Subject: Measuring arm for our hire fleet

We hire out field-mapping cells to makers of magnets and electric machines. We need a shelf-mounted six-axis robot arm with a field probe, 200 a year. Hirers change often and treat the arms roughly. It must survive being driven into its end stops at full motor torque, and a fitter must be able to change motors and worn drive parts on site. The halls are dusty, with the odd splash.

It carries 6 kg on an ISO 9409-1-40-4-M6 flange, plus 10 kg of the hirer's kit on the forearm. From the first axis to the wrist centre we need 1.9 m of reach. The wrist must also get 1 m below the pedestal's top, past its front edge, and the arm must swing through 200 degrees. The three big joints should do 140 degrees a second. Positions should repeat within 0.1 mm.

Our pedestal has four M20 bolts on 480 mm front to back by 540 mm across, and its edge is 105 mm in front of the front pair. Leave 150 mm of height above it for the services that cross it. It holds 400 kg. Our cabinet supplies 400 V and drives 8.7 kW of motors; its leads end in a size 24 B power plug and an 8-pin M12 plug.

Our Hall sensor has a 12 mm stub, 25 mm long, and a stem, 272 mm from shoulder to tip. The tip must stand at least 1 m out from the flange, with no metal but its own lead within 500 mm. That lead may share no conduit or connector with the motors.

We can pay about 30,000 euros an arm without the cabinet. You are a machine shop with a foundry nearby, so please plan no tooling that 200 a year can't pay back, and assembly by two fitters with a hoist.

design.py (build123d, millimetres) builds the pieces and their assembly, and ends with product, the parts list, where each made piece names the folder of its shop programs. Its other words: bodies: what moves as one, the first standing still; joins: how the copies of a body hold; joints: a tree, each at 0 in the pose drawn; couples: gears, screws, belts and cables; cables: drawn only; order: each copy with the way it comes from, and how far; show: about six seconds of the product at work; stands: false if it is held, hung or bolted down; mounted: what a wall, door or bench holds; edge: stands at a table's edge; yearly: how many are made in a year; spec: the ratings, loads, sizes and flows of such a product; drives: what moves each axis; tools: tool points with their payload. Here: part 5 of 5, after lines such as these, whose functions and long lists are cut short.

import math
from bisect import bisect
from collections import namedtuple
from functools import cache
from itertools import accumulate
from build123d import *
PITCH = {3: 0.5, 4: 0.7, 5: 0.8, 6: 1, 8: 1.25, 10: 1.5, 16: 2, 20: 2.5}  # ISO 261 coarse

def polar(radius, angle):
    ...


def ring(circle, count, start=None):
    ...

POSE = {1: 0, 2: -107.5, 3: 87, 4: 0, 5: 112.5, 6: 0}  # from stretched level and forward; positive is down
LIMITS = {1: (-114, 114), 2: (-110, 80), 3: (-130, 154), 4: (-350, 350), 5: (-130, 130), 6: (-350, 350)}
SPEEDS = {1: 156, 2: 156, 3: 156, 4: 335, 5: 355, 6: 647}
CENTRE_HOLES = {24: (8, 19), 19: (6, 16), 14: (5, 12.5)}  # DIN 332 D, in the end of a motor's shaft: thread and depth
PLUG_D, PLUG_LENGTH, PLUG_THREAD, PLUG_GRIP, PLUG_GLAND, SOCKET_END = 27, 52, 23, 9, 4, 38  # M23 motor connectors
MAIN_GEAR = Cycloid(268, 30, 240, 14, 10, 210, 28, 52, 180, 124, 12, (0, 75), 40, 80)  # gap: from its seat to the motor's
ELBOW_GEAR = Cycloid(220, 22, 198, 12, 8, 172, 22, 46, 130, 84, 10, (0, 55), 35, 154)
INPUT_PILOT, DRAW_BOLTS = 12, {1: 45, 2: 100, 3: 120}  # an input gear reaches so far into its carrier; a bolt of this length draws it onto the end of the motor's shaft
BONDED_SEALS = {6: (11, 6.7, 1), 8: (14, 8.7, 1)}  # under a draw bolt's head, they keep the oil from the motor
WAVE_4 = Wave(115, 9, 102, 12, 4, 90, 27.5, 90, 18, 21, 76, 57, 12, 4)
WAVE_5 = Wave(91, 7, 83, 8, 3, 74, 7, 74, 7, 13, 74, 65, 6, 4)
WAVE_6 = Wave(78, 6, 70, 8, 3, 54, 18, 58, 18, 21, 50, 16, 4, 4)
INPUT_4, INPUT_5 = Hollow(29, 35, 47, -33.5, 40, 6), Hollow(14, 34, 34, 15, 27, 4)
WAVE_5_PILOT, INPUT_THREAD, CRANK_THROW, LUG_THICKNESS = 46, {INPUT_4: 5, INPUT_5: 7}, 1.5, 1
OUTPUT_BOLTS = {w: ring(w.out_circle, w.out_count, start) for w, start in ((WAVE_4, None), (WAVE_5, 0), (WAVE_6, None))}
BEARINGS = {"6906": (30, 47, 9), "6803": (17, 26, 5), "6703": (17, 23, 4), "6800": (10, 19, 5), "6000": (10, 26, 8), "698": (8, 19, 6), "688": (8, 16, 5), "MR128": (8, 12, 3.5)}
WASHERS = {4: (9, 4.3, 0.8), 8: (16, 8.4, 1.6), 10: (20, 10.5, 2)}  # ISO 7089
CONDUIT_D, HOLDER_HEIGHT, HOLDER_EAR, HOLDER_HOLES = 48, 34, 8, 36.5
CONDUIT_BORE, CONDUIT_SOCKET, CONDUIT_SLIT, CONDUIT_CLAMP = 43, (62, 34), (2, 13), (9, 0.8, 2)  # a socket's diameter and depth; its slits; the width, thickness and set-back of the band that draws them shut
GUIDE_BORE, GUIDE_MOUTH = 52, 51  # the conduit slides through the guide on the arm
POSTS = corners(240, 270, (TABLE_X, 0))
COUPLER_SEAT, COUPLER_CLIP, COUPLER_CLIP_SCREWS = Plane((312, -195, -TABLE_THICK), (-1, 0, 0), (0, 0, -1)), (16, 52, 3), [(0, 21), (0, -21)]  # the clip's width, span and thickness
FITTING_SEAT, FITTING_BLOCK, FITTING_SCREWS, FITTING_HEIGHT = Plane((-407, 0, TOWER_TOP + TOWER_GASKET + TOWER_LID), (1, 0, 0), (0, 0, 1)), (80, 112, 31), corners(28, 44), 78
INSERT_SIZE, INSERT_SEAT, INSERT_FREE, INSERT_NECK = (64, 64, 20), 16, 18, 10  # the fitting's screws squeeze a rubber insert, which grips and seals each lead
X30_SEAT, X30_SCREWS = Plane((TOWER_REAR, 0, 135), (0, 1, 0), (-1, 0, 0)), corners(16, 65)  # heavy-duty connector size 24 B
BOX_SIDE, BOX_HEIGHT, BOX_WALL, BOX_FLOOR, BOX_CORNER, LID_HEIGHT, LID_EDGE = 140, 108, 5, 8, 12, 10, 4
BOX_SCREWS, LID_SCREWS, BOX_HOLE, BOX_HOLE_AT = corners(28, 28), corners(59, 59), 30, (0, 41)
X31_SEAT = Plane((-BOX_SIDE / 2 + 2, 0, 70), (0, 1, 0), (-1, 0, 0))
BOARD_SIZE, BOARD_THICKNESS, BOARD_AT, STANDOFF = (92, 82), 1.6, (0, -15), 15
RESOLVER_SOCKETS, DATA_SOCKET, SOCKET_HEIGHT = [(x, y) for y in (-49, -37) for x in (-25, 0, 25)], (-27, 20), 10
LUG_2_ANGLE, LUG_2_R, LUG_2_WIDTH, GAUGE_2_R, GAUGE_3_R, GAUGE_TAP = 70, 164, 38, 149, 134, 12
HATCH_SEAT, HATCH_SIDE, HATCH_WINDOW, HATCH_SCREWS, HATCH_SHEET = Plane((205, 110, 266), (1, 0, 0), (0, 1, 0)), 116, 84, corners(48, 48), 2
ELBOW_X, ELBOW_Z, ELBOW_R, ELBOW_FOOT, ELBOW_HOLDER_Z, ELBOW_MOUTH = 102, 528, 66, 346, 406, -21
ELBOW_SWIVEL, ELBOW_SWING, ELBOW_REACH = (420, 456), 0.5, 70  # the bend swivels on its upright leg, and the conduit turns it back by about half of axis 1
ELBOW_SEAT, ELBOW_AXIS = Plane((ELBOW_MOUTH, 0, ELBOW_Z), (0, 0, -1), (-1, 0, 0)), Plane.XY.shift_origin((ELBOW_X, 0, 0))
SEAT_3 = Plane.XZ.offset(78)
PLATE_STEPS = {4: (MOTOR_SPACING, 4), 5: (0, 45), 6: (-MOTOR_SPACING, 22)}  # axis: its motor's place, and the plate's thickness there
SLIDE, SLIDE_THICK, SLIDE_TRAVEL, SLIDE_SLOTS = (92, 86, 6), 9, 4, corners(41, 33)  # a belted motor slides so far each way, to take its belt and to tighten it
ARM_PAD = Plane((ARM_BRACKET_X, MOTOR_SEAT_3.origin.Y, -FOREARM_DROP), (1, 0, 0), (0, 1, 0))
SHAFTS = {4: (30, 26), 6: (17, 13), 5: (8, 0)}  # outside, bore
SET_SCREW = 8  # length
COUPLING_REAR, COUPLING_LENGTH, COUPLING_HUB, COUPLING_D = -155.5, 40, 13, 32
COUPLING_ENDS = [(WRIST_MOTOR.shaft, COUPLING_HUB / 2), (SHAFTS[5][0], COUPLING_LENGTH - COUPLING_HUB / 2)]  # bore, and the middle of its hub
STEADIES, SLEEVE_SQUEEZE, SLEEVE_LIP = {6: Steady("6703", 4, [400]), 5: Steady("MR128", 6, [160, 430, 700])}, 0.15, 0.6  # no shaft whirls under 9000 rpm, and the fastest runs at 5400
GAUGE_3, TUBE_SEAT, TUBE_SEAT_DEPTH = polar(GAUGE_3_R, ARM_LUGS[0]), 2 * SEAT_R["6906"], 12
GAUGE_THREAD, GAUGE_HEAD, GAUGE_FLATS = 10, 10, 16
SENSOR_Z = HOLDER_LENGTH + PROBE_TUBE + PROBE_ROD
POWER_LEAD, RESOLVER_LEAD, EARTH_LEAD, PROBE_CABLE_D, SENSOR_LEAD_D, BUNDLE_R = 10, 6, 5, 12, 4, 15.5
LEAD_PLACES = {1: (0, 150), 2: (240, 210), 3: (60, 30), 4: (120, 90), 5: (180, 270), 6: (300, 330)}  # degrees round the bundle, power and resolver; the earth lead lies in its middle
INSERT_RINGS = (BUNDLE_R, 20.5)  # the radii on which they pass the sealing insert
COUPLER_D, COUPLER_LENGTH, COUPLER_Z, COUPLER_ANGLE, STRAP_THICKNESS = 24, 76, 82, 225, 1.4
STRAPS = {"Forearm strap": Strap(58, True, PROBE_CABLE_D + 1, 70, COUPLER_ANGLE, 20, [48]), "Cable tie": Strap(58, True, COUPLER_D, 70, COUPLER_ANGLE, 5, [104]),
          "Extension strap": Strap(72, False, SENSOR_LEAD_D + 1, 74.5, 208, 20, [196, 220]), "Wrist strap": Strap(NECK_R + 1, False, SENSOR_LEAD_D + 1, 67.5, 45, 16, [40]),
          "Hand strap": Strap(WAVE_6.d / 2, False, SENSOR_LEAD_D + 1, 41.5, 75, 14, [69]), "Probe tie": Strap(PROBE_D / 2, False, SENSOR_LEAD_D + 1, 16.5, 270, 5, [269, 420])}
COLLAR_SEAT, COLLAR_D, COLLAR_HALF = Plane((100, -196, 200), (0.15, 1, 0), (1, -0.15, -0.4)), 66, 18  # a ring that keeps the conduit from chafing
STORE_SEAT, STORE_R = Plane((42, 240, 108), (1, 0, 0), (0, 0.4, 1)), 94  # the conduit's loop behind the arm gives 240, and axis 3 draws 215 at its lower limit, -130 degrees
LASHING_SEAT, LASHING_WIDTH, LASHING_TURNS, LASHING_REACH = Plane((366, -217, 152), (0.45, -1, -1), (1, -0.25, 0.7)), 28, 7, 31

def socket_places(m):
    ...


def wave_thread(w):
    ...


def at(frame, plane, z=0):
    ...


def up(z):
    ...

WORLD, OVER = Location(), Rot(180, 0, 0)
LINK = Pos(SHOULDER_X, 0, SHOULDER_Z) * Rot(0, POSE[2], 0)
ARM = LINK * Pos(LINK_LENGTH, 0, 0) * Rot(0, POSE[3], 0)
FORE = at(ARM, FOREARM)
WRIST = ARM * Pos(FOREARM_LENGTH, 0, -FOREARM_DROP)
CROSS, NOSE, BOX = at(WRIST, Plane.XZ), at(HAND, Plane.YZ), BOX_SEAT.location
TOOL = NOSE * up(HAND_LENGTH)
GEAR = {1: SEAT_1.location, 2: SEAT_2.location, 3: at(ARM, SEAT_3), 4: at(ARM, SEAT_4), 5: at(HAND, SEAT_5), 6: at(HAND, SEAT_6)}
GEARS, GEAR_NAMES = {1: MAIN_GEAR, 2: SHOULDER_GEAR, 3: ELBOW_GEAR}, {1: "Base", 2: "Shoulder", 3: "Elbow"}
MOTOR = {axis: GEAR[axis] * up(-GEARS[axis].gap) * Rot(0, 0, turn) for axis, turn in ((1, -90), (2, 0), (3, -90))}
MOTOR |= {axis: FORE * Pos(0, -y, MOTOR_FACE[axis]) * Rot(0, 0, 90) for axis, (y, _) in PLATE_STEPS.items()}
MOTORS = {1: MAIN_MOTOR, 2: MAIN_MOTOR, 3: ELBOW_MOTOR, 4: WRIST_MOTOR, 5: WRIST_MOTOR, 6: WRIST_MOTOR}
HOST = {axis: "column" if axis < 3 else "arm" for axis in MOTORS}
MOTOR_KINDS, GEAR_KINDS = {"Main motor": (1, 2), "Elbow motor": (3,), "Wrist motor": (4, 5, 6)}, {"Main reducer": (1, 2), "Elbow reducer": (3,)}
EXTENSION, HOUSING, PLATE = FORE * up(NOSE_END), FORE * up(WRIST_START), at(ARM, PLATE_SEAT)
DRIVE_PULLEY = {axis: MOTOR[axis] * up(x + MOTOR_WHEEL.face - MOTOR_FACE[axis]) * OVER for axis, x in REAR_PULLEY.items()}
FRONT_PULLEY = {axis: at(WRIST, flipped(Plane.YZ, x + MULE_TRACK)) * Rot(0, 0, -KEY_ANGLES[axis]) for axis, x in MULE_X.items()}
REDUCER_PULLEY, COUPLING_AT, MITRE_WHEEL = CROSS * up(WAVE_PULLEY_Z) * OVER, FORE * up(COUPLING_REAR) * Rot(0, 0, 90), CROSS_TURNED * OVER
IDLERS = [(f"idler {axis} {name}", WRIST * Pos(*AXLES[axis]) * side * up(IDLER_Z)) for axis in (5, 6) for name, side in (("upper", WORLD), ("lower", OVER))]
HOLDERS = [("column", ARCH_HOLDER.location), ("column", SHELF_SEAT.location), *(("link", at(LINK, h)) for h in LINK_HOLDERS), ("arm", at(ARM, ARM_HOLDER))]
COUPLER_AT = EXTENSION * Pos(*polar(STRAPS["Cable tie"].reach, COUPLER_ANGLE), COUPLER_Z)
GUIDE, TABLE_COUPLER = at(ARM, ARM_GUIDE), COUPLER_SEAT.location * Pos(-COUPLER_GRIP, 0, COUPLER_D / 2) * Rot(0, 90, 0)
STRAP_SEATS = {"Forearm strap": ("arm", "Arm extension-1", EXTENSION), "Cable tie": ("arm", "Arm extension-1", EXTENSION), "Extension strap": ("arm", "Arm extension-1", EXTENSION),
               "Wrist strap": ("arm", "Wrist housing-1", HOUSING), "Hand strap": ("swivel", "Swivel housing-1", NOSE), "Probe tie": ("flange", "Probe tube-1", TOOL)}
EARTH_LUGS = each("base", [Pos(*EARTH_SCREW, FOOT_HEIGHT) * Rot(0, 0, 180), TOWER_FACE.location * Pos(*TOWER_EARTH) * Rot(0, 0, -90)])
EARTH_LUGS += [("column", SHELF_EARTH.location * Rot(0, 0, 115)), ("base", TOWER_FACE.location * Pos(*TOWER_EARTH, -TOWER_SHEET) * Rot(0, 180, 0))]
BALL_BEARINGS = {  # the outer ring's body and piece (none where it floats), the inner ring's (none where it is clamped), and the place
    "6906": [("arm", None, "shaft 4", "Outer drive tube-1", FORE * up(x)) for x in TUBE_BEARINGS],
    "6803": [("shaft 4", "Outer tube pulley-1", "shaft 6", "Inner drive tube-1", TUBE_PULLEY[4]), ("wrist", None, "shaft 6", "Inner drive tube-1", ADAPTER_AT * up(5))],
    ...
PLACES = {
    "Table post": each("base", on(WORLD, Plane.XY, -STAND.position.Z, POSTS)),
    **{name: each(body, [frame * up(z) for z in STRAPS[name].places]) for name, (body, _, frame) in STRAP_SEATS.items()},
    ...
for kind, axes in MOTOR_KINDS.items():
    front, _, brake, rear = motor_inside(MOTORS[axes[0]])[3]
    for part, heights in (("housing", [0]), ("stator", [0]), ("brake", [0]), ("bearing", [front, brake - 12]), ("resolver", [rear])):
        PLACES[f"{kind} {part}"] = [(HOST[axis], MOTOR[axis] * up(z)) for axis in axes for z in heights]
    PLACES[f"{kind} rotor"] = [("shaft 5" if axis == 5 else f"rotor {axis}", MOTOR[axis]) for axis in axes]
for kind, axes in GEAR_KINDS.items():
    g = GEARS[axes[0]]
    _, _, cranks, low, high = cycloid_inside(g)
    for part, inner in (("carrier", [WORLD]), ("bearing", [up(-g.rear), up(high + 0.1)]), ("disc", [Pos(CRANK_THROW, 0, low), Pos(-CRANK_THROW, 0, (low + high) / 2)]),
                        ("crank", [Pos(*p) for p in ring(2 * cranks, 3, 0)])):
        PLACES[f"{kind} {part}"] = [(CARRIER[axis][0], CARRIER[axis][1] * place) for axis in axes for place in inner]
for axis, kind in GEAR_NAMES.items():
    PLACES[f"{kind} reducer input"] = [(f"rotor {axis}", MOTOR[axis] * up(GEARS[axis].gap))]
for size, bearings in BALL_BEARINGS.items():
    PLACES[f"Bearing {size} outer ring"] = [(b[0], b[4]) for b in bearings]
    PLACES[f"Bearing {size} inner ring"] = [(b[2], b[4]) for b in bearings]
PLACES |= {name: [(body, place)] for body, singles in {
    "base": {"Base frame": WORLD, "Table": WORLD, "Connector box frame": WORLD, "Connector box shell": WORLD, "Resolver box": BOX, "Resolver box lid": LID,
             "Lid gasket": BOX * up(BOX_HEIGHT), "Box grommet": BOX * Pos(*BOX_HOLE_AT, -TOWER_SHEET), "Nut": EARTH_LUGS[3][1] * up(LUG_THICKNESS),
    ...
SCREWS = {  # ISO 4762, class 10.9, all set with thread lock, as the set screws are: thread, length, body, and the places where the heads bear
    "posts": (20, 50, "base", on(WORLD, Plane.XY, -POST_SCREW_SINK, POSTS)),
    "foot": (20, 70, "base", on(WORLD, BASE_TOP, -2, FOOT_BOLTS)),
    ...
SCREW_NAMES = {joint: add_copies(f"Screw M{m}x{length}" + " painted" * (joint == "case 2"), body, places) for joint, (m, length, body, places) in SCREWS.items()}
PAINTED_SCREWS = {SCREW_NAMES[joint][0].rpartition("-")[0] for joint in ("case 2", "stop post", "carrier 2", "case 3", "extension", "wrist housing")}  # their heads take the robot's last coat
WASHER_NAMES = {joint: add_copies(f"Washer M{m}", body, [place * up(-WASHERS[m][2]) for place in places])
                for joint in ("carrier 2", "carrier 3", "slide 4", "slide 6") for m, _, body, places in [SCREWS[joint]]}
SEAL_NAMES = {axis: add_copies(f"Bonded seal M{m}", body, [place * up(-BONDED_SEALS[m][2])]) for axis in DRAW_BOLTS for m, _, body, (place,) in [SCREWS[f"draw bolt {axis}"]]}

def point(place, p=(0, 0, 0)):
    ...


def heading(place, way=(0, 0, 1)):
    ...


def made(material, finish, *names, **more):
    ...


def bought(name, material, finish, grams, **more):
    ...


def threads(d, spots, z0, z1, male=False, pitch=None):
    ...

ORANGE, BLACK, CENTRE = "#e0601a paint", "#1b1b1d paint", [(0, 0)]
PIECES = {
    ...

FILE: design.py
    **made("mild steel S235", "zinc steel", "Guide disc", "Idler rim"),
    **made("steel C45", "blackened steel", "Gauge post"),
    **made("steel C45", "bright steel", "Outer drive tube", "Inner drive tube", "Drive shaft", "Idler axle", "Table post"),
    **made("alloy steel 42CrMo4", "bright steel", "Cross shaft", "Tool flange", "Foot diamond pin", "Carrier diamond pin", "Small diamond pin"),
    **made("stainless steel 303", "stainless steel", "Gauge cartridge", threads=threads(8, CENTRE, -2.5, -GAUGE_THREAD, True)),
    **made("stainless steel 304", "stainless steel", "Probe tube"),
    **made("acetal (POM)", "white plastic", "Probe rod"),
    **made("rubber NBR", "black rubber", "Wrist buffer"),
    **made("rubber NBR", "#9fd3b4 plastic", "Cover gasket"),
    **made("rubber NBR", "black rubber", "Lid gasket", "Connector box gasket"),
    **made("FR4", "green plastic", "Resolver board"),
    "Coupling": bought("metal bellows coupling 32 x 40, 4.5 N m, bores 14 and 8 with keyways", "aluminium", "aluminium", 55,
                       threads=[{"male": False, "d": 5, "pitch": PITCH[5], "from": [0, -COUPLING_D / 2, z], "to": [0, -bore / 2, z]} for bore, z in COUPLING_ENDS]),
    "Mitre gear": bought("mitre gear, module 1.5, 20 teeth, bore 12, hardened", "alloy steel", "blackened steel", 55),  # they run in grease
    "Motor belt": bought("timing belt HTD 5M, 9 wide, endless, 330 long", "rubber", "black rubber", 12, flexible=True),
    "Inner wrist belt": bought("polyurethane timing belt HTD 3M, glass cord, 6 wide, endless, 477 long", "rubber", "#b9b8a0 plastic", 7, flexible=True),
    "Outer wrist belt": bought("polyurethane timing belt HTD 3M, glass cord, 6 wide, endless, 552 long", "rubber", "#b9b8a0 plastic", 8, flexible=True),
    "Motor plug": bought("keyed circular power plug M23, 6 poles, 630 V 20 A", "zinc", "black plastic", 95, threads=threads(PLUG_THREAD, CENTRE, 0, PLUG_GRIP + 1, pitch=1)),
    "Resolver plug": bought("keyed circular signal plug M23, 12 poles, screened", "zinc", "black plastic", 95, threads=threads(PLUG_THREAD, CENTRE, 0, PLUG_GRIP + 1, pitch=1)),
    "Main shaft seal": bought("rotary shaft seal 40 x 62 x 7, type A, nbr", "rubber", "black rubber", 26),
    "Elbow shaft seal": bought("rotary shaft seal 35 x 47 x 7, type A, nbr", "rubber", "black rubber", 11),
    "Cross shaft seal": bought("rotary shaft seal 12 x 19 x 5, type A, nbr", "rubber", "black rubber", 2),
    "Flange seal": bought("rotary shaft seal 50 x 58 x 4, type A, nbr", "rubber", "black rubber", 5),
    "Port O-ring": {"bought": "ORING 10x2"},
    **{f"Bonded seal M{m}": bought(f"bonded seal M{m}, {bore} x {d} x {thick}, nitrile, 400 bar", "steel", "zinc steel", 0.6) for m, (d, bore, thick) in BONDED_SEALS.items()},
    "Outer steady sleeve": bought("rubber bearing sleeve with two lips, for an outer ring 23 x 4, NBR 70 Shore A", "rubber NBR", "black rubber", 0.7),
    "Inner steady sleeve": bought("rubber bearing sleeve with two lips, for an outer ring 12 x 3.5, NBR 70 Shore A", "rubber NBR", "black rubber", 0.1),
    "Main O-ring": bought("O-ring 204 x 3, NBR", "rubber NBR", "black rubber", 6),
    "Elbow O-ring": bought("O-ring 166 x 3, NBR", "rubber NBR", "black rubber", 5),
    "Long buffer": bought("polyurethane buffer sleeve 50 x 30 x 85", "rubber", "black rubber", 125),
    "Short buffer": bought("polyurethane buffer sleeve 40 x 20 x 21", "rubber", "black rubber", 23),
    "Conduit holder": bought("conduit clip for 48 mm conduit", "PA6", "black plastic", 44),
    "Conduit guide": bought("sliding guide with a flared mouth for 48 mm conduit", "PA6", "black plastic", 80),
    "Conduit fitting": bought("flanged fitting for 48 mm conduit, with a slit neck and a seat for a sealing insert", "PA6", "black plastic", 290),
    "Sealing insert": bought("slit sealing and strain relief insert 64 x 64 x 18 for 13 cables, NBR 60 Shore A", "rubber NBR", "black rubber", 85),
    "Conduit clamp": bought("worm-drive hose clamp DIN 3017, 50 to 70 x 9", "steel", "blackened steel", 20),
    **{name: bought("swivelling conduit bend, 48 mm, with a slit socket", "PA6", "black plastic", grams) for name, grams in (("Conduit elbow", 175), ("Conduit swivel", 80))},
    "Grommet": bought("rubber grommet for a 60 mm hole, 60 x 50, 2 mm panel", "rubber", "black rubber", 14),
    "Box grommet": bought("rubber grommet for a 30 mm hole, 30 x 23, 4 mm panel", "rubber", "black rubber", 6),
    "Power connector": bought("heavy-duty modular panel connector size 24 B, 36 pins and earth, 500 V 16 A", "aluminium", "dark grey paint", 330),
    "Data connector": bought("panel connector M12 A, 8 pins, 30 V 2 A, M16 thread", "brass", "nickel", 22, threads=threads(16, CENTRE, 0, -6, True, 1.5)),
    "Standoff": bought("male-female hexagon standoff M3 x 15 + 6, brass", "brass", "brass", 3, threads=threads(3, CENTRE, 0, -6, True) + threads(3, CENTRE, STANDOFF, STANDOFF - 8)),
    "Earth lug": bought("ring terminal M5 for 6 mm2 earth wire", "copper", "tin", 2),
    **{name: bought(f"hook-and-loop strap, {s.width} wide", "PA6", "#e8303c plastic", 6, flexible=True) for name, s in STRAPS.items()},
    "Cable tie": bought("cable tie 4.8 x 500, PA66", "PA6", "white plastic", 3, flexible=True),
    "Probe tie": bought("cable tie 4.8 x 160, PA66", "PA6", "white plastic", 1, flexible=True),
    "Coupler clip": bought("saddle clip for 24 mm, two screws M4", "PA6", "black plastic", 5),
    "Prop plate": bought("warning plate 60 x 16 x 1, yellow, printed PROP THE ARM FIRST", "aluminium", "#f2c21a paint", 2.6),
    "Probe coupler": bought("screened in-line plug and socket, 7 pins, 60 V 3 A", "zinc", "nickel", 90),
    "Field sensor": bought("Hall field sensor 5 V 0.1 W, with stem", "ABS", "light grey plastic", 90),
    "Screw plug": bought("screw plug M10x1 with captive NBR seal, steel, hexagon socket 5", "steel", "zinc steel", 7, threads=threads(10, CENTRE, 0, -8, True, 1)),
    **{name: bought("taper screw plug DIN 906 M10x1, steel, hexagon socket 5", "steel", "blackened steel", 4, threads=threads(10, CENTRE, 0, -SET_SCREW, True, 1)) for name in ("Drain plug", "Access plug")},
    "Shim ring": bought("shim ring 10 x 13 x 1", "steel", "bright steel", 0.4),
    "Washer": bought("large washer ISO 7093 M4", "steel", "zinc steel", 1),
    "Key": bought("parallel key DIN6885 A 3 x 3 x 6, steel C45", "steel", "bright steel", 0.4),
    "Shaft key": bought("parallel key DIN6885 A 2 x 2 x 10, steel C45", "steel", "bright steel", 0.3),
    "Set screw": {"bought": f"ISO4026 M5x{SET_SCREW}"}, "Sensor screw": bought(f"nylon set screw M4 x {SET_SCREW}, hexagon socket", "PA6", "white plastic", 0.1, threads=threads(4, CENTRE, 0, -SET_SCREW, True)), "Nut": {"bought": "ISO4032 M5"},
    **{name: {"bought": "ISO2338 " + name.split()[1]} for name in PLACES if name.startswith("Pin ")},
    **{name: {"bought": "BEARING " + name.split()[1]} for name in PLACES if name.startswith("Bearing ")},
    **{f"Bearing {size} {side} ring": bought("sealed ball bearing {}, {} x {} x {}".format(size, *BEARINGS[size]), "bearing steel", "bright steel", mass)
       for size, grams in (("6906", (31, 14)), ("6703", (2.7, 1.3)), ("MR128", (0.7, 0.3))) for side, mass in zip(("outer", "inner"), grams)},
    **{f"Washer M{m}": {"bought": f"ISO7089 M{m}"} for m in WASHERS},  # 300 HV
    **{name: {"bought": "ISO4762 " + name.split()[1], "finish": ORANGE if name in PAINTED_SCREWS else "zinc steel"} for name in PLACES if name.startswith("Screw M")}}
for name, seats in (("Column", [place for _, place in PLACES["Gauge cartridge"][:2]]), ("Arm housing", [SEAT_3.location * Pos(*GAUGE_3)])):
    PIECES[name]["threads"] = [{"male": False, "d": 8, "pitch": PITCH[8], "from": list(seat.position), "to": list((seat * up(-GAUGE_TAP)).position)} for seat in seats]
MOTOR_PARTS = {"housing": ("aluminium", BLACK), "stator": ("electrical steel and copper", "copper"), "rotor": ("steel", "bright steel"), "bearing": ("bearing steel", "bright steel"),
               "brake": ("steel", "grey steel"), "resolver": ("steel", "aluminium")}
for kind, name, grams in (("Main motor", "AC servo motor 400 V 2.8 kW, 11 N m at standstill, 3500 rpm at most, with 24 V brake, resolver and thermal protector", (3900, 4800, 2700, 150, 1300, 150)),
                          ("Elbow motor", "AC servo motor 400 V 1.6 kW, 5.5 N m at standstill, 3500 rpm at most, with 24 V brake, resolver and thermal protector", (2000, 2400, 1300, 110, 750, 150)),
                          ("Wrist motor", "AC servo motor 400 V 0.5 kW, 1 N m at standstill, 6000 rpm at most, with 24 V brake, resolver and thermal protector", (750, 1000, 600, 70, 330, 150))):
    PIECES |= {f"{kind} {part}": bought(name, *look, mass) for (part, look), mass in zip(MOTOR_PARTS.items(), grams)}
    m = MOTORS[MOTOR_KINDS[kind][0]]
    PIECES[f"{kind} housing"]["threads"] = [threads(PLUG_THREAD, [(x, y)], z, z + PLUG_GRIP, True, 1)[0] for x, y, z in socket_places(m)]
    thread, depth = CENTRE_HOLES[m.shaft]
    PIECES[f"{kind} rotor"]["threads"] = threads(thread, CENTRE, m.reach, m.reach - depth)
GEAR_PARTS = ("carrier", "bearing", "disc", "crank")
for kind, g, name, grams, cases in (
        ("Main reducer", MAIN_GEAR, "cycloidal reducer 125 to 1, 1500 N m, with main bearings and seal", (7400, 6900, 1000, 2500, 600), {"Base": ("bright steel", 300), "Shoulder": (ORANGE, 830)}),
        ("Elbow reducer", ELBOW_GEAR, "cycloidal reducer 125 to 1, 700 N m, with main bearings and seal", (4200, 3700, 750, 1000, 370), {"Elbow": (ORANGE, 850)})):
    for joint, (finish, shaft) in cases.items():
        PIECES |= {f"{joint} reducer case": bought(name, "alloy steel", finish, grams[0]), f"{joint} reducer input": bought(name, "alloy steel", "bright steel", shaft)}
    PIECES |= {f"{kind} {part}": bought(name, "alloy steel", "bright steel", mass) for part, mass in zip(GEAR_PARTS, grams[1:])}
    PIECES[f"{kind} carrier"]["threads"] = threads(g.screw, ring(g.out_circle, g.out_count), g.out, g.out - 19)
for kind, w, h, name, grams in (("Roll reducer", WAVE_4, INPUT_4, "strain wave reducer size 25, hollow, 80 to 1, 63 N m, sealed and greased, with crossed roller bearing", (1430, 420, 200)),
                                ("Swivel reducer", WAVE_5, INPUT_5, "strain wave reducer size 20, flat, 80 to 1, 24 N m, sealed and greased, with crossed roller bearing", (330, 220, 90)),
                                ("Hand reducer", WAVE_6, None, "strain wave reducer size 17, with input shaft, 50 to 1, 16 N m, sealed and greased, with crossed roller bearing", (430, 220, 70))):
    PIECES |= {f"{kind} {part}": bought(name, "alloy steel", "grey steel", mass) for part, mass in zip(("housing", "output", "input"), grams)}
    PIECES[f"{kind} output"]["threads"] = threads(w.out_screw, OUTPUT_BOLTS[w], w.out, w.out - wave_thread(w))
    if h:
        PIECES[f"{kind} input"]["threads"] = threads(3, ring(h.circle, h.count), h.end, h.end - math.copysign(INPUT_THREAD[h], h.end))

BODIES = {"base": []}
for name, placed in PLACES.items():
    for k, (body, _) in enumerate(placed, 1):
        BODIES.setdefault(body, []).append(f"{name}-{k}")

PRESSED_RINGS = {"6906": (1, 2), "6803": (2,), "698": (2,), "6800": (1,), "6000": (1,)}  # the copies whose inner ring sits on a tight land
JOINS = [[f"Bearing {size} {side} ring-{k}", piece, how] for size, bearings in BALL_BEARINGS.items() for k, b in enumerate(bearings, 1)
         for steady in [size in (s.bearing for s in STEADIES.values())]
         for side, piece, how in (("outer", b[1], "snap" if steady else "glue"), ("inner", b[3], "press" if k in PRESSED_RINGS.get(size, ()) else "glue")) if piece]
JOINS += [[a, b, "glue"] for a, b in (  # retaining compound, and contact adhesive under the buffers and plates
    ("Long stop pin-1", "Column-1"), ("Short stop pin-1", "Arm housing-1"), ("Gauge post-1", "Base frame-1"), ("Probe holder-1", "Probe tube-1"),
    ("Long buffer-1", "Long stop pin-1"), ("Short buffer-1", "Stop post-1"), ("Short buffer-2", "Short stop pin-1"), ("Wrist buffer-1", "Wrist body-1"),
    ("Prop plate-1", "Column-1"), ("Prop plate-2", "Arm housing-1"),
    *((f"Idler rim-{k + 1}", f"Idler-{k + 1}") for k in range(len(IDLERS))))]
JOINS += [[a, b, "press"] for a, b in (
    ("Main shaft seal-1", "Column-1"), ("Main shaft seal-2", "Column-1"), ("Elbow shaft seal-1", "Arm housing-1"), ("Pin 16x50-1", "Table-1"), ("Foot diamond pin-1", "Table-1"),
    ("Pin 3x24-1", "Hand reducer input-1"), ("Pin 3x24-1", "Mitre gear-1"), ("Pin 3x24-2", "Cross shaft-1"), ("Pin 3x24-2", "Mitre gear-2"),
    ("Pin 4x28-1", "Probe holder-1"), ("Pin 4x28-1", "Probe tube-1"), ("Pin 4x28-2", "Probe tube-1"), ("Pin 4x28-2", "Probe rod-1"), ("Probe rod-1", "Probe tube-1"),
    ("Pin 6x12-1", "Arm housing-1"), ("Small diamond pin-1", "Arm housing-1"), ("Pin 6x12-2", "Wrist adapter-1"), ("Pin 6x12-3", "Tool flange-1"), ("Small diamond pin-2", "Tool flange-1"),
    ("Pin 6x12-4", "Probe holder-1"), ("Carrier diamond pin-1", "Base frame-1"), ("Carrier diamond pin-2", "Link arm-1"), ("Carrier diamond pin-3", "Link arm-1"),
    ("Cross shaft seal-1", "Reducer pulley-1"), ("Flange seal-1", "Nose cap-1"))]
JOINS += [["Grommet-1", "Column hatch-1", "snap"], ["Box grommet-1", "Connector box shell-1", "snap"], ["Cable tie-1", "Probe coupler-1", "tie"]]
JOINS += [[a, b, "clamp"] for a, b in (("Conduit holder-1", "Conduit swivel-1"), ("Conduit clamp-1", "Conduit fitting-1"), ("Conduit clamp-2", "Conduit elbow-1"), ("Coupler clip-1", "Probe coupler-2"))]
TIES = [[f"{name}-{k + 1}", seat, "tie"] for name, (_, seat, _) in STRAP_SEATS.items() for k in range(len(PLACES[name]))]

# ---------------------------------------------------------------- motion
AXES = {1: ("base", "column", WORLD), 2: ("column", "link", GEAR[2] * OVER), 3: ("link", "arm", GEAR[3] * OVER),
        4: ("arm", "wrist", GEAR[4]), 5: ("wrist", "swivel", CROSS * OVER), 6: ("swivel", "flange", TOOL)}


def hinge(name, host, body, place, **more):
    return {"name": name, "type": "hinge", "on": host, "moves": body, "at": point(place), "axis": heading(place), **more}


JOINTS = [hinge(f"axis {k}", *AXES[k], range=[end - POSE[k] for end in LIMITS[k]]) for k in AXES]
JOINTS += [hinge(body, host, body, place) for body, host, place in (
    ("rotor 1", "column", MOTOR[1] * OVER), ("rotor 2", "column", MOTOR[2] * OVER), ("rotor 3", "arm", MOTOR[3] * OVER), ("shaft 4", "arm", GEAR[4]), ("rotor 4", "arm", MOTOR[4]),
    ("input 5", "wrist", REDUCER_PULLEY), ("shaft 5", "wrist", FRONT_PULLEY[5] * OVER), ("input 6", "swivel", GEAR[6]), ("cross shaft", "swivel", CROSS * OVER),
    ("shaft 6", "wrist", FRONT_PULLEY[6] * OVER), ("rotor 6", "arm", MOTOR[6]), *((body, "wrist", place) for body, place in IDLERS))]
# The bend swivels freely, and its conduit keeps it pointing at the base's fitting; so 470 of conduit reach both ends of axis 1 with no bend under R130
JOINTS += [hinge("conduit bend", "column", "conduit bend", at(WORLD, ELBOW_AXIS, ELBOW_SWIVEL[1]), range=[-ELBOW_REACH, ELBOW_REACH], holds_by="load")]
COUPLES = [{"follows": follows, "drive": f"axis {axis}", "ratio": ratio, "between": between, "unit": True} for follows, axis, ratio, between in (
    ("rotor 1", 1, -125, ["Base reducer input-1", "Main reducer carrier-1"]), ("rotor 2", 2, 125, ["Shoulder reducer input-1", "Main reducer carrier-2"]),
    ("rotor 3", 3, -125, ["Elbow reducer input-1", "Elbow reducer carrier-1"]), ("shaft 4", 4, -80, ["Roll reducer input-1", "Roll reducer output-1"]),
    ("input 5", 5, 81, ["Swivel reducer input-1", "Swivel reducer housing-1"]), ("input 6", 6, -50, ["Hand reducer input-1", "Hand reducer output-1"]))]
COUPLES += [
    {"follows": "rotor 4", "drive": "shaft 4", "between": ["Motor pulley-1", "Outer tube pulley-1"], "belt": "Motor belt-1"},
    {"follows": "shaft 5", "drive": "input 5", "ratio": 1, "between": ["Shaft pulley-1", "Reducer pulley-1"], "belt": "Inner wrist belt-1"},
    {"follows": "cross shaft", "drive": "input 6", "ratio": -1, "between": ["Mitre gear-2", "Mitre gear-1"]},
    {"follows": "shaft 6", "drive": "cross shaft", "ratio": 1, "between": ["Front tube pulley-1", "Cross shaft pulley-1"], "belt": "Outer wrist belt-1"},
    {"follows": "rotor 6", "drive": "shaft 6", "between": ["Motor pulley-2", "Inner tube pulley-1"], "belt": "Motor belt-2"}]
TORQUES = {1: (1100, 2400), 2: (1100, 2400), 3: (540, 1100), 4: (50, 130), 5: (24, 51), 6: (16, 34)}
DRIVES = [{"joint": f"axis {axis}", "by": [f"{kind} stator-{k}", f"{kind} rotor-{k}"], "rated": TORQUES[axis][0], "peak": TORQUES[axis][1], "speed": SPEEDS[axis], "brake": True,
           **({"with": "axis 4"} if axis == 5 else {})} for kind, axes in MOTOR_KINDS.items() for k, axis in enumerate(axes, 1)]


# ---------------------------------------------------------------- order of assembly
def put(names, place, travel, way=(0, 0, 1)):
    """They come in along the place's own z, or another of its ways."""
    return {"put": [names] if isinstance(names, str) else names, "from": heading(place, way), "travel": travel}


def fit(copy, travel=40, way=(0, 0, 1)):
    name, _, k = copy.rpartition("-")
    return put(copy, PLACES[name][int(k) - 1][1], travel, way)


def screw(joint):
    _, length, _, places = SCREWS[joint]
    return put(SCREW_NAMES[joint], places[0], length + 2)


def washers_and_screws(joint):
    return [put(WASHER_NAMES[joint], SCREWS[joint][3][0], 10), screw(joint)]


def screw_round(joint, travel):
    """The screws of a flange on the forearm come in from the side, one by one."""
    spots = [(FORE.inverse() * place).position for place in SCREWS[joint][3]]
    return [{"put": [name], "path": [[travel * c for c in heading(FORE)], [100 * c for c in heading(FORE, (p.X, p.Y, 0))]]} for name, p in zip(SCREW_NAMES[joint], spots)]


def group(name, first, *steps):
    return {"group": name, "steps": [{"put": [first] if isinstance(first, str) else first}, *steps]}


def unit(kinds, parts, axis):
    """The copies of one bought motor or reducer."""
    kind, axes = next(item for item in kinds.items() if axis in item[1])
    return [f"{kind} {part}-{axes.index(axis) * n + k + 1}" for part in parts for n in [len(PLACES[f"{kind} {part}"]) // len(axes)] for k in range(n)]


def wave(kind):
    return [f"{kind} reducer {part}-1" for part in ("housing", "output", "input")]


def bearing(size, k, travel, way=(0, 0, 1)):
    return put([f"Bearing {size} {side} ring-{k}" for side in ("outer", "inner")], BALL_BEARINGS[size][k - 1][4], travel, way)


def reducer(axis, cord):
    parts = [f"{GEAR_NAMES[axis]} reducer case-1", *unit(GEAR_KINDS, GEAR_PARTS, axis)]
    return [group(f"reducer {axis}", parts, fit(cord, 160, DOWN)), put(f"@reducer {axis}", GEAR[axis], 190), screw(f"case {axis}")]


def motor(axis):
    parts = unit(MOTOR_KINDS, MOTOR_PARTS, axis)
    if axis in DRAW_BOLTS:  # the reducer's input gear is bolted to it on the bench
        return [group(f"motor {axis}", parts, fit(f"{GEAR_NAMES[axis]} reducer input-1"), put(SEAL_NAMES[axis], MOTOR[axis], 10), screw(f"draw bolt {axis}")),
                put(f"@motor {axis}", MOTOR[axis], 300, DOWN), screw(f"motor {axis}")]
    if axis not in DRIVE_PULLEY:
        return [put(parts, MOTOR[axis], 220, DOWN), screw(f"motor {axis}")]
    k = list(DRIVE_PULLEY).index(axis) + 1
    slack = heading(FORE, (0, PLATE_STEPS[axis][0], 0))  # its pulley enters the slack belt, which is held open through the window; then the slide is drawn outward
    return [group(f"motor {axis}", parts, fit(f"Motor pulley-{k}", 40, DOWN), fit(f"Set screw-{5 + k}", 15), fit(f"Motor slide-{k}", 60, DOWN), screw(f"motor {axis}")),
            {"put": [f"@motor {axis}"], "path": [[SLIDE_TRAVEL * c for c in slack], [220 * c for c in heading(PLATE)]]}, *washers_and_screws(f"slide {axis}")]


def holder(k, travel=40, way=(0, 0, 1)):
    return [fit(f"Conduit holder-{k}", travel, way), screw(f"holder {k}")]


def key(axis, end):
    """The key at the rear (1) or front (2) of a drive shaft."""
    return fit(f"Shaft key-{2 * list(SHAFTS).index(axis) + end}", 5)


DOWN = (0, 0, -1)
POST_NAMES = [f"Table post-{k + 1}" for k in range(len(POSTS))]

SWIVEL_ORDER = [
    group("hand reducer", wave("Hand"), fit("Mitre gear-1", 40, DOWN), fit("Pin 3x24-1")),
    group("nose cap", "Nose cap-1", fit("Flange seal-1")),
    group("tool flange", "Tool flange-1", fit("Pin 6x12-3", 20, DOWN), fit("Small diamond pin-2", 20)),
    group("swivel", "Swivel housing-1", put("@hand reducer", NOSE, 90), put("@nose cap", NOSE, 40), screw("gear 6"), put("@tool flange", NOSE, 40), screw("tool flange"),
          put(wave("Swivel"), CROSS, 40), screw("gear 5")),
    group("cross shaft", "Cross shaft-1", fit("Mitre gear-2"), fit("Pin 3x24-2"), bearing("6000", 1, 20))]
WRIST_ORDER = [
    *(group(f"idler {k}", f"Idler-{k}", fit(f"Idler rim-{k}", 10, DOWN), bearing("688", k, 20)) for k in (1, 2, 3, 4)),
    *(group(f"idler pair {k}", f"Idler spacer-{k}", put(f"@idler {2 * k - 1}", WRIST, 20), put(f"@idler {2 * k}", WRIST, 20, DOWN), fit(f"Idler foot spacer-{k}", 20, DOWN)) for k in (1, 2)),
    group("wrist body", "Wrist body-1", fit("Wrist buffer-1", 40, (1, 0, 0)), *(step for k in (1, 2) for step in (
        {"put": [f"@idler pair {k}"], "path": [[1.5 * c for c in heading(WRIST)], [50 * c for c in heading(CROSS)]]}, fit(f"Idler axle-{k}", 100))), screw("axles")),
    group("outer tube", "Outer drive tube-1", bearing("6906", 2, 320), key(4, 2)),
    group("inner tube", "Inner drive tube-1", bearing("6703", 1, 520, DOWN), fit("Outer steady sleeve-1", 520)),
    *(group(f"steady {k}", f"Inner steady sleeve-{k}", bearing("MR128", k, 10, DOWN)) for k in (1, 2, 3)),
    group("drive shaft", "Drive shaft-1", *(put(f"@steady {k}", FORE, 840, DOWN) for k in (3, 2, 1))),
    group("reducer pulley", "Reducer pulley-1", fit("Cross shaft seal-1")),
    group("adapter", "Wrist adapter-1", fit("Pin 6x12-2")),
    group("roll", "Wrist housing-1", put(wave("Roll"), FORE, 70), screw("gear 4"), fit("Input hub-1", 30), screw("hub"), put("@adapter", FORE, 40), screw("adapter")),
    group("forearm", "Arm extension-1", put("@outer tube", FORE, 330, DOWN), put("@inner tube", FORE, 950, DOWN), put("@roll", FORE, 150), screw("wrist housing"), fit("Set screw-1", 80), fit("Access plug-1"),
          bearing("6803", 2, 70), key(6, 2), fit("Front tube pulley-1", 30, DOWN), fit("Set screw-2", 20),
          put("@drive shaft", FORE, 1000, DOWN), bearing("698", 2, 50, DOWN), key(5, 2), fit("Shaft pulley-1", 30, DOWN), fit("Set screw-3", 20), put("@wrist body", FORE, 110), screw("wrist body"),
          put("@swivel", CROSS, 120, DOWN), screw("output 5"), put("@reducer pulley", CROSS, 40), screw("reducer pulley"),
          # the cross shaft takes its second bearing while the cap is off and an anvil backs its end
          put("@cross shaft", CROSS, 130, DOWN), bearing("6800", 1, 30, DOWN), fit("Swivel cap-1"), screw("swivel cap"), fit("Screw plug-7"), fit("Shim ring-1"),
          # the outer belt goes over the drive shaft's free end first, and hangs slack until its second pulley is on
          {"put": ["Outer wrist belt-1"], "in_place": "threaded"}, {"put": ["Inner wrist belt-1"], "in_place": "threaded"}, fit("Guide disc-1"), fit("Key-1", 5),
          fit("Cross shaft pulley-1"), fit("Washer-1"), screw("cross shaft"), fit("Cover gasket-1"), fit("Wrist cover-1"), screw("cover"))]
ARM_ORDER = [
    group("arm", "Arm housing-1", fit("Pin 6x12-1"), fit("Small diamond pin-1"), fit("Elbow shaft seal-1", 80), *reducer(3, "Elbow O-ring-1"), put("@forearm", FORE, 560), *screw_round("extension", 27),
          bearing("6906", 1, 90, DOWN), key(4, 1), fit("Outer tube pulley-1", 70, DOWN), fit("Set screw-4", 140), bearing("6803", 1, 60, DOWN),
          key(6, 1), fit("Inner tube pulley-1", 50, DOWN), fit("Set screw-5", 140), bearing("698", 1, 40, DOWN), key(5, 1), fit("Coupling-1", 30, DOWN), fit("Set screw-9", 20),
          {"put": ["Motor belt-1"], "in_place": "threaded"}, {"put": ["Motor belt-2"], "in_place": "threaded"}, fit("Motor plate-1", 60), screw("motor plate"),
          *motor(4), *motor(6), *motor(5), fit("Set screw-8", 50), fit("Belt box cover-1"), screw("top cover"), fit("Belt box cover-2"), screw("bottom cover"),
          *motor(3), fit("Prop plate-2"), *(fit(f"Screw plug-{k}") for k in (5, 6, 8)), fit("Gauge cartridge-3"), fit("Short stop pin-1"), fit("Short buffer-2"),
          put("Conduit bracket-1", at(ARM, ARM_PAD), 40), screw("bracket"), fit("Conduit guide-1"), screw("guide"), *holder(5))]
ORDER = [
    group("column", "Column-1", fit("Main shaft seal-1", 200, DOWN), fit("Main shaft seal-2", 60, DOWN), *reducer(1, "Main O-ring-1"), *reducer(2, "Main O-ring-2"),
          fit("Stop post-1"), screw("stop post"), fit("Short buffer-1"), fit("Long stop pin-1", 70), fit("Long buffer-1", 90), fit("Earth lug-3", 20), screw("earth 3")),
    group("foot", "Base frame-1", fit("Carrier diamond pin-1"), fit("Earth lug-1", 20), screw("earth 1"), screw("blanks"), fit("Drain plug-1"), fit("Gauge post-1"), fit("Port O-ring-1"), put("@column", WORLD, 150), screw("carrier 1")),
    {"put": POST_NAMES}, fit("Table-1"), screw("posts"), fit("Pin 16x50-1"), fit("Foot diamond pin-1"), put("@foot", WORLD, 60), screw("foot"),
    *(fit(f"Screw plug-{k}") for k in (1, 2, 3, 4)), fit("Gauge cartridge-1"), fit("Gauge cartridge-2"), *motor(1), *motor(2), fit("Prop plate-1"),
    group("arch", ["Conduit swivel-1", "Conduit elbow-1"], fit("Conduit clamp-2", 20), put("Conduit holder-1", WORLD, 90, DOWN), fit("Conduit arch-1", 100, (0, -1, 0)), screw("holder 1")), put("@arch", WORLD, 200), screw("arch"),
    group("link", "Link arm-1", fit("Carrier diamond pin-2"), fit("Carrier diamond pin-3"), fit("Port O-ring-2", 40, DOWN), screw("pads")), put("@link", GEAR[2], 120), *washers_and_screws("carrier 2"),
    *SWIVEL_ORDER, *WRIST_ORDER, *ARM_ORDER, put("@arm", GEAR[3], 80, DOWN), *washers_and_screws("carrier 3"), *holder(3, 150), *holder(4, 150), *holder(2),
    group("hatch", "Column hatch-1", fit("Grommet-1")), put("@hatch", HATCH_SEAT.location, 40), screw("hatch"),
    fit("Connector box frame-1"), screw("box frame"), fit("Power connector-1"), screw("power connector"),
    group("shell", "Connector box shell-1", fit("Earth lug-2", 20), screw("earth 2"), fit("Earth lug-4", 20), fit("Nut-1", 20)),
    {"put": ["@shell"], "path": [[12, 0, 0], [0, 0, 320]]}, screw("box shell"), fit("Connector box gasket-1"), fit("Connector box lid-1"), screw("box lid"),
    fit("Sealing insert-1"), fit("Conduit fitting-1"), screw("fitting"), fit("Conduit clamp-1", 20),
    fit("Box grommet-1", 20), fit("Resolver box-1"), screw("resolver box"), fit("Data connector-1"), put([f"Standoff-{k}" for k in (1, 2, 3, 4)], BOX, 120),
    fit("Resolver board-1", 100), screw("board"), fit("Lid gasket-1"), fit("Resolver box lid-1"), screw("lid"),
    *(put([f"Motor plug-{axis}", f"Resolver plug-{axis}"], MOTOR[axis], PLUG_GRIP + 3) for axis in MOTORS),
    group("probe", "Probe holder-1", fit("Pin 6x12-4", 20, DOWN), fit("Probe tube-1"), fit("Pin 4x28-1"), fit("Probe rod-1"), fit("Pin 4x28-2"), fit("Field sensor-1"), fit("Sensor screw-1", 15)),
    put("@probe", TOOL, 20), screw("probe"),
    fit("Probe coupler-1", 60, (*polar(1, COUPLER_ANGLE), 0)), put("Probe coupler-2", COUPLER_SEAT.location, 60), fit("Coupler clip-1"), screw("coupler clip"), *({"put": [tie[0]], "in_place": "tied"} for tie in TIES)]


# ---------------------------------------------------------------- harness
FRAMES = {"base": WORLD, "column": WORLD, "conduit bend": WORLD, "link": LINK, "arm": ARM, "wrist": WRIST, "swivel": NOSE, "flange": TOOL}


def via(body, p, way, frame=None):
    return [body, point(frame or FRAMES[body], p), heading(frame or FRAMES[body], way)]


def through(k, x):
    body, place = HOLDERS[k - 1]
    return via(body, (x, 0, HOLDER_HEIGHT), (1, 0, 0), place)


def strand(way, angle, radius=BUNDLE_R):
    """One lead of a bundle: it keeps its place beside the bundle's middle, without twist."""
    side, last, out = Vector(0, 1, 0), Vector(way[0][2]), []
    for body, p, ahead in way:
        t, (u, v) = Vector(ahead), polar(radius, angle)
        side, last = side - (last + t) * (side.dot(t) / (1 + last.dot(t))), t
        out.append([body, [round(c, 2) for c in Vector(p) + side * u + t.cross(side) * v], ahead])
    return out


def into_plug(axis, k, *before):
    """The end of a lead at a motor's power (0) or resolver (1) plug; the points before it count from the plug's tail."""
    tail = MOTOR[axis] * Pos(*socket_places(MOTORS[axis])[k]) * up(PLUG_LENGTH)
    return [via(HOST[axis], p, way, tail) for p, way in (*before, ((0, 0, 0), DOWN))]


def under_strap(name):
    s, (body, _, frame) = STRAPS[name], STRAP_SEATS[name]
    return [via(body, (*polar(s.reach, s.angle), z), (0, 0, 1), frame) for z in (s.places[0] - 1, s.places[-1] + s.width + 1)]


CONDUIT_1 = [*(via("base", (0, 0, FITTING_HEIGHT + z), (0, 0, 1), FITTING_SEAT.location) for z in (-CONDUIT_SOCKET[1], 2)), via("base", (-366, 0, 442), (0.95, 0, 1)),
             via("conduit bend", (-199, 0, 514), (1, 0, 0.2)), *(via("conduit bend", (0, 0, z), DOWN, ELBOW_SEAT.location) for z in (2, -CONDUIT_SOCKET[1]))]
COLLAR = [via("column", (0, 0, z), (0, 0, 1), COLLAR_SEAT.location) for z in (-COLLAR_HALF, COLLAR_HALF)]
STORE_LOOP = [*(via("arm", (x, 0, HOLDER_HEIGHT), (1, 0, 0), GUIDE) for x in (15 - GUIDE_MOUTH, 15)),
              *(via("arm", (*polar(STORE_R, a), 0), (*polar(1, a + 90), 0), at(ARM, STORE_SEAT)) for a in range(0, 181, 36)), through(5, -15), through(5, 30)]
CONDUIT_2 = [through(2, -30), through(2, 20), *COLLAR, via("column", (275, -210, 136), (1, 0.1, -0.3)),
             *(via("column", (0, 0, z), (0, 0, 1), LASHING_SEAT.location) for z in (-16, 16)), via("link", (-40, -231, 57), (0.65, -0.15, -1)), via("link", (8, -210, 5), (1, 0.85, -0.45)),
             through(3, -15), through(3, 15), through(4, -15), through(4, 15), via("link", (734, -213, -28), (1, -0.05, -0.65)),
             via("arm", (119, -95, 132), (0.2, 1, 0.1)), *STORE_LOOP]
INSERT = [via("base", (0, 0, z), (0, 0, 1), FITTING_SEAT.location) for z in (-INSERT_NECK - 2, INSERT_FREE)]
TO_WELL = [*CONDUIT_1[:-1], *(via("conduit bend", (*polar(ELBOW_R, a), 0), (*polar(1, a - 90), 0), at(Pos(ELBOW_X - ELBOW_R, 0, ELBOW_Z - ELBOW_R), Plane.XZ)) for a in (90, 45, 0)),
           via("column", (ELBOW_X, 0, 319), DOWN)]
TO_HATCH = [*TO_WELL, via("column", (154, 0, 266), (1, 0, 0)), via("column", (0, 0, -54), (0, 0, 1), HATCH_SEAT.location), via("column", (0, 0, 8), (0, 0, 1), HATCH_SEAT.location)]
TO_TAIL = [*TO_HATCH, via("column", (152, 171, 262), (-1, 0, -0.15)), via("column", (-40, 156, 228), (-1, -0.15, -0.08))]
TO_SHELF = [*TO_TAIL, via("column", (-166, 20, 220), (-0.05, -1, 0)), via("column", (-160, -105, 219), (0.15, -1, 0))]
TO_ARM = [*TO_SHELF, *CONDUIT_2]
LEAD_TAILS = {  # on the arm, from the conduit's end to the plugs: points and headings of the power lead, and of the resolver lead
    3: ([((-113, 53, 87), DOWN), ((-101, 65, 18), (0.35, 0.5, -1))], [((-82, 59, 63), (0.05, 0.4, -1))]),
    4: ([((-149, 56, 109), (-0.3, -0.35, -1)), ((-113, 69, -55), (-0.1, -0.1, -1))], [((-127, 56, 107), (-0.25, -0.25, -1)), ((-105, 65, -86), (-0.15, -0.05, -1))]),
    5: ([((-143, 76, 82), (-0.15, -0.15, -1)), ((-148, 69, 45), (-0.15, -0.2, -1))], [((-145, 86, 85), (-0.35, -0.15, -1)), ((-150, 70, -8), (-0.25, -0.3, -1))]),
    6: ([((-137, 68, 96), (-1, -0.35, -0.7))], [((-108, 64, 94), (-0.6, -0.2, -1)), ((-150, 61, 54), (-1, -0.2, -0.5))])}


def to_motor(axis, k):
    angle, side = LEAD_PLACES[axis][k], 1 - 2 * k
    if axis == 1:
        return [*strand(TO_WELL, angle), via("column", (88, 58 * side, 262), (-0.5, 0.75 * side, -0.4)), via("column", (0, 90 * side, 244), (-1, 0, 0)),
                via("column", (-78, 64 * side, 260), (-0.6, -0.65 * side, 0.45)), *into_plug(axis, k)]
    if axis == 2:
        return [*strand(TO_HATCH, angle), via("column", (256, 156 + 4 * k, 214 + 12 * k), (0.7, 0, -0.7)), *into_plug(axis, k, ((-44, 0, 54 - 12 * k), (1, 0, 0)))]
    return [*strand(TO_ARM, angle), *(via("arm", *step) for step in LEAD_TAILS[axis][k]), *into_plug(axis, k)]


def through_insert(axis, k):
    return strand(INSERT, LEAD_PLACES[axis][k], INSERT_RINGS[k])


def from_power_connector(k):
    return [via("base", (9 - 18 * (k % 2), 24 - 18 * (k // 2), -14), DOWN, X30_SEAT.location)]


def from_board(k):
    (x, y), (u, v), top = RESOLVER_SOCKETS[k], ring(16, 6)[k], BOX_FLOOR + STANDOFF + BOARD_THICKNESS
    u, v = u + BOX_HOLE_AT[0], v + BOX_HOLE_AT[1]
    return [via("base", p, way, BOX) for p, way in (((x, y, top), (0, 0, 1)), ((x, y, top + SOCKET_HEIGHT), (0, 0, 1)), (((x + u) / 2, (y + v) / 2, top + SOCKET_HEIGHT + (v - y) / 2), (u - x, v - y, 0)),
                                                    ((u, v, top + SOCKET_HEIGHT), DOWN), ((u, v, -20), DOWN))]


# The probe's cable hangs 1260 from the table to its lashing, and axis 1 needs less than 1000; it has 1500 from there to the forearm, and axes 2 and 3 need 1350
PROBE_CABLE = [via("base", (0, 0, 0), DOWN, TABLE_COUPLER), via("base", (400, -195, -112), DOWN), via("base", (400, -140, -300), (0.05, 0.25, -1)), via("base", (400, -100, -470), DOWN),
               via("base", (400, -155, -525), (0, -1, 0)), via("base", (400, -210, -470), (0, 0, 1)), via("base", (400, -223, -174), (0, -0.3, 1)), via("base", (372, -266, 0), (-0.1, 0, 1)),
               via("column", (336, -242, 76), (-0.05, 0.3, 1)), *(via("column", (LASHING_REACH, 0, z), (0, 0, 1), LASHING_SEAT.location) for z in (-16, 16)),
               via("column", (480, -293, 192), (1, -0.55, 0)), via("link", (-164, -423, -238), (-0.5, -0.4, -1)), via("link", (-121, -444, -431), (1, 0.25, -0.4)),
               via("arm", (443, -276, -538), (-0.05, 0.65, 1)), via("arm", (426, -90, -224), (-0.1, 0.4, 1)), via("arm", (403, -55, -114), (0.4, 0.2, 1)),
               *under_strap("Forearm strap"), via("arm", (0, 0, 0), (0, 0, 1), COUPLER_AT)]
# The sensor's lead has 600 between the straps on wrist and hand, and axes 4 and 5 need 550 at most; its spare loop lies behind the wrist
WRIST_LOOP = [via("wrist", (-162, 82, 57), (1, 0.85, 0)), via("wrist", (-168, 138, 46), (-1, 0.6, -0.25)), via("wrist", (-217, 126, 14), (-0.4, -1, -1)),
              via("wrist", (-189, 83, -35), (0.55, -0.3, -1)), via("wrist", (-136, 75, -110), (1, -0.1, -0.3)), via("wrist", (-55, 78, -76), (1, 0, 1)), via("swivel", (48, 30, 32), (-1, 0.85, 0))]
SENSOR_LEAD = [via("arm", (0, 0, COUPLER_LENGTH), (0, 0, 1), COUPLER_AT), *under_strap("Extension strap"), via("arm", (-73, -52, 666), (0.35, -0.8, 1), FORE),
               via("arm", (-18, -81, 691), (1, -0.3, 0.2), FORE), via("arm", (62, -56, 700), (0.95, 1, 0.05), FORE), via("arm", (83, 2, 703), (0, 1, 0.1), FORE),
               via("arm", (68, 52, 714), (-1, 0.6, 0.85), FORE), *under_strap("Wrist strap"), *WRIST_LOOP, *under_strap("Hand strap"),
               via("swivel", (6, 47, 141), (-0.15, 0.2, 1)), via("flange", (-25, 84, 140), (0, 0.1, 1)), via("flange", (-25, 45, 178), (0, -1, 0.1)), via("flange", (-20, -38, 200), (0.2, -0.2, 1)),
               *under_strap("Probe tie"), via("flange", (0, -16.5, SENSOR_Z - 10), (0, 0, 1)), via("flange", (0, -12, SENSOR_Z + 20), (0, 0.3, 1))]
LASHING = [via("column", (x, y, LASHING_WIDTH * (k / 4 / LASHING_TURNS - 0.5)), (*polar(1, 90 * k + 90), 0.02), LASHING_SEAT.location)
           for k, (x, y) in enumerate([(LASHING_REACH + 8, 0), (5, 27), (-26, 0), (5, -27)] * LASHING_TURNS)]
# Rails, all from the controller, which stands in a cabinet of its own; its stop button cuts the drives and lets the brakes fall:
#   400 V three-phase from six servo drives, 16 A peak each for motors 1 and 2, 8 A for motor 3, 4 A for motors 4 to 6: power connector (16 A a pin), one power lead a motor (4 x 1.5 mm2 with earth)
#   24 V 4 A from the brake output, 0.9 A a brake at most: power connector, a pair of 0.5 mm2 in each power lead
#   12 V 0.75 A and the serial link: data connector, data lead, resolver board, which excites and reads the six resolvers and winding thermistors by one resolver lead each
#   earth: the power connector's two earth terminals, the stud of the connector box, the base frame, the column, and each motor by its power lead
# The probe has its 5 V 20 mA from the measuring instrument, and shares no connector or conduit with the drives: coupler under the table, probe cable, coupler on the forearm,
# sensor lead. Cable and lead are screened twisted pairs; the screen goes through the couplers' shells and is earthed at the instrument.
CABLES = [
    *({"d": CONDUIT_D, "finish": "black plastic", "through": way} for way in (CONDUIT_1, CONDUIT_2)),
    *({"d": POWER_LEAD, "finish": "black rubber", "through": from_power_connector(axis - 1) + through_insert(axis, 0) + to_motor(axis, 0)} for axis in MOTORS),
    *({"d": RESOLVER_LEAD, "finish": "black rubber", "through": from_board(axis - 1) + through_insert(axis, 1) + to_motor(axis, 1)} for axis in MOTORS),
    {"d": 4, "finish": "grey plastic", "through": [via("base", (0, 0, -12), DOWN, at(BOX, X31_SEAT)), via("base", (*DATA_SOCKET, BOX_FLOOR + STANDOFF + BOARD_THICKNESS), DOWN, BOX)]},
    {"d": EARTH_LEAD, "finish": "#b7c42c plastic", "through": [via("base", (20, 0, 3.2), (1, 0, 0), EARTH_LUGS[0][1]), via("base", (-260, -52, 62), (-1, 0, 0.2)), via("base", (20, 0, 3.2), (-1, 0, 0), EARTH_LUGS[1][1])]},
    {"d": EARTH_LEAD, "finish": "#b7c42c plastic", "through": [*from_power_connector(8), via("base", (20, 0, 3.2), (-1, 0, 0), EARTH_LUGS[3][1])]},
    {"d": EARTH_LEAD, "finish": "#b7c42c plastic", "through": [*from_power_connector(7), *INSERT, *TO_TAIL, via("column", (-146, 50, 262), (-0.15, -1, 0.1)),
                                                               via("column", (-148, -45, 236), (0, -0.7, -0.7)), via("column", (20, 0, 3.2), (-1, 0, 0), EARTH_LUGS[2][1])]},
    {"d": PROBE_CABLE_D, "finish": "black rubber", "through": PROBE_CABLE},
    {"d": SENSOR_LEAD_D, "finish": "grey plastic", "through": SENSOR_LEAD},
    {"d": LASHING_WIDTH / LASHING_TURNS, "finish": "#e8303c plastic", "through": LASHING},
    {"d": COLLAR_D, "finish": "black plastic", "through": COLLAR}]

SHOW = [{"move": {"axis 1": -60, "axis 2": 12, "axis 3": -22, "axis 5": 10}, "seconds": 1},
        {"move": {"axis 1": 0, "axis 2": 30, "axis 3": -25, "axis 5": -5}, "seconds": 1},
        {"move": {"axis 2": 28, "axis 3": 18, "axis 5": -46}, "seconds": 1},
        {"move": {"axis 6": 350}, "seconds": 1},
        {"move": {"axis 2": 0, "axis 3": 0, "axis 5": 0, "axis 6": 0}, "seconds": 1},
        {"move": {"axis 1": 60, "axis 4": 70, "axis 5": -50}, "seconds": 1},
        {"move": {"axis 1": 0, "axis 4": 0, "axis 5": 0}, "seconds": 1}]
for move in (step["move"] for step in SHOW if "axis 1" in step["move"]):
    move["conduit bend"] = -ELBOW_SWING * move["axis 1"]

product = {
    "name": "Six-axis industrial robot arm, shelf-mounted, 6 kg, with field probe",
    "yearly": 200,
    "pieces": PIECES, "bodies": BODIES, "joins": JOINS + TIES, "joints": JOINTS, "couples": COUPLES, "drives": DRIVES,
    "tools": [{"on": "Tool flange-1", "at": point(TOOL), "payload_kg": 6}],
    "cables": CABLES, "order": ORDER, "show": SHOW,
    "stands": False, "mounted": POST_NAMES, "edge": [1, 0, 375],  # the pedestal holds the posts, and the robot works over its edge
    "spec": {"grams": 315000, "volts": 400, "watts": 8700, "mates": [["Tool flange-1", "PCD 40"]]}}  # 240 kg, the probe of 1.5 and the table of 73.5
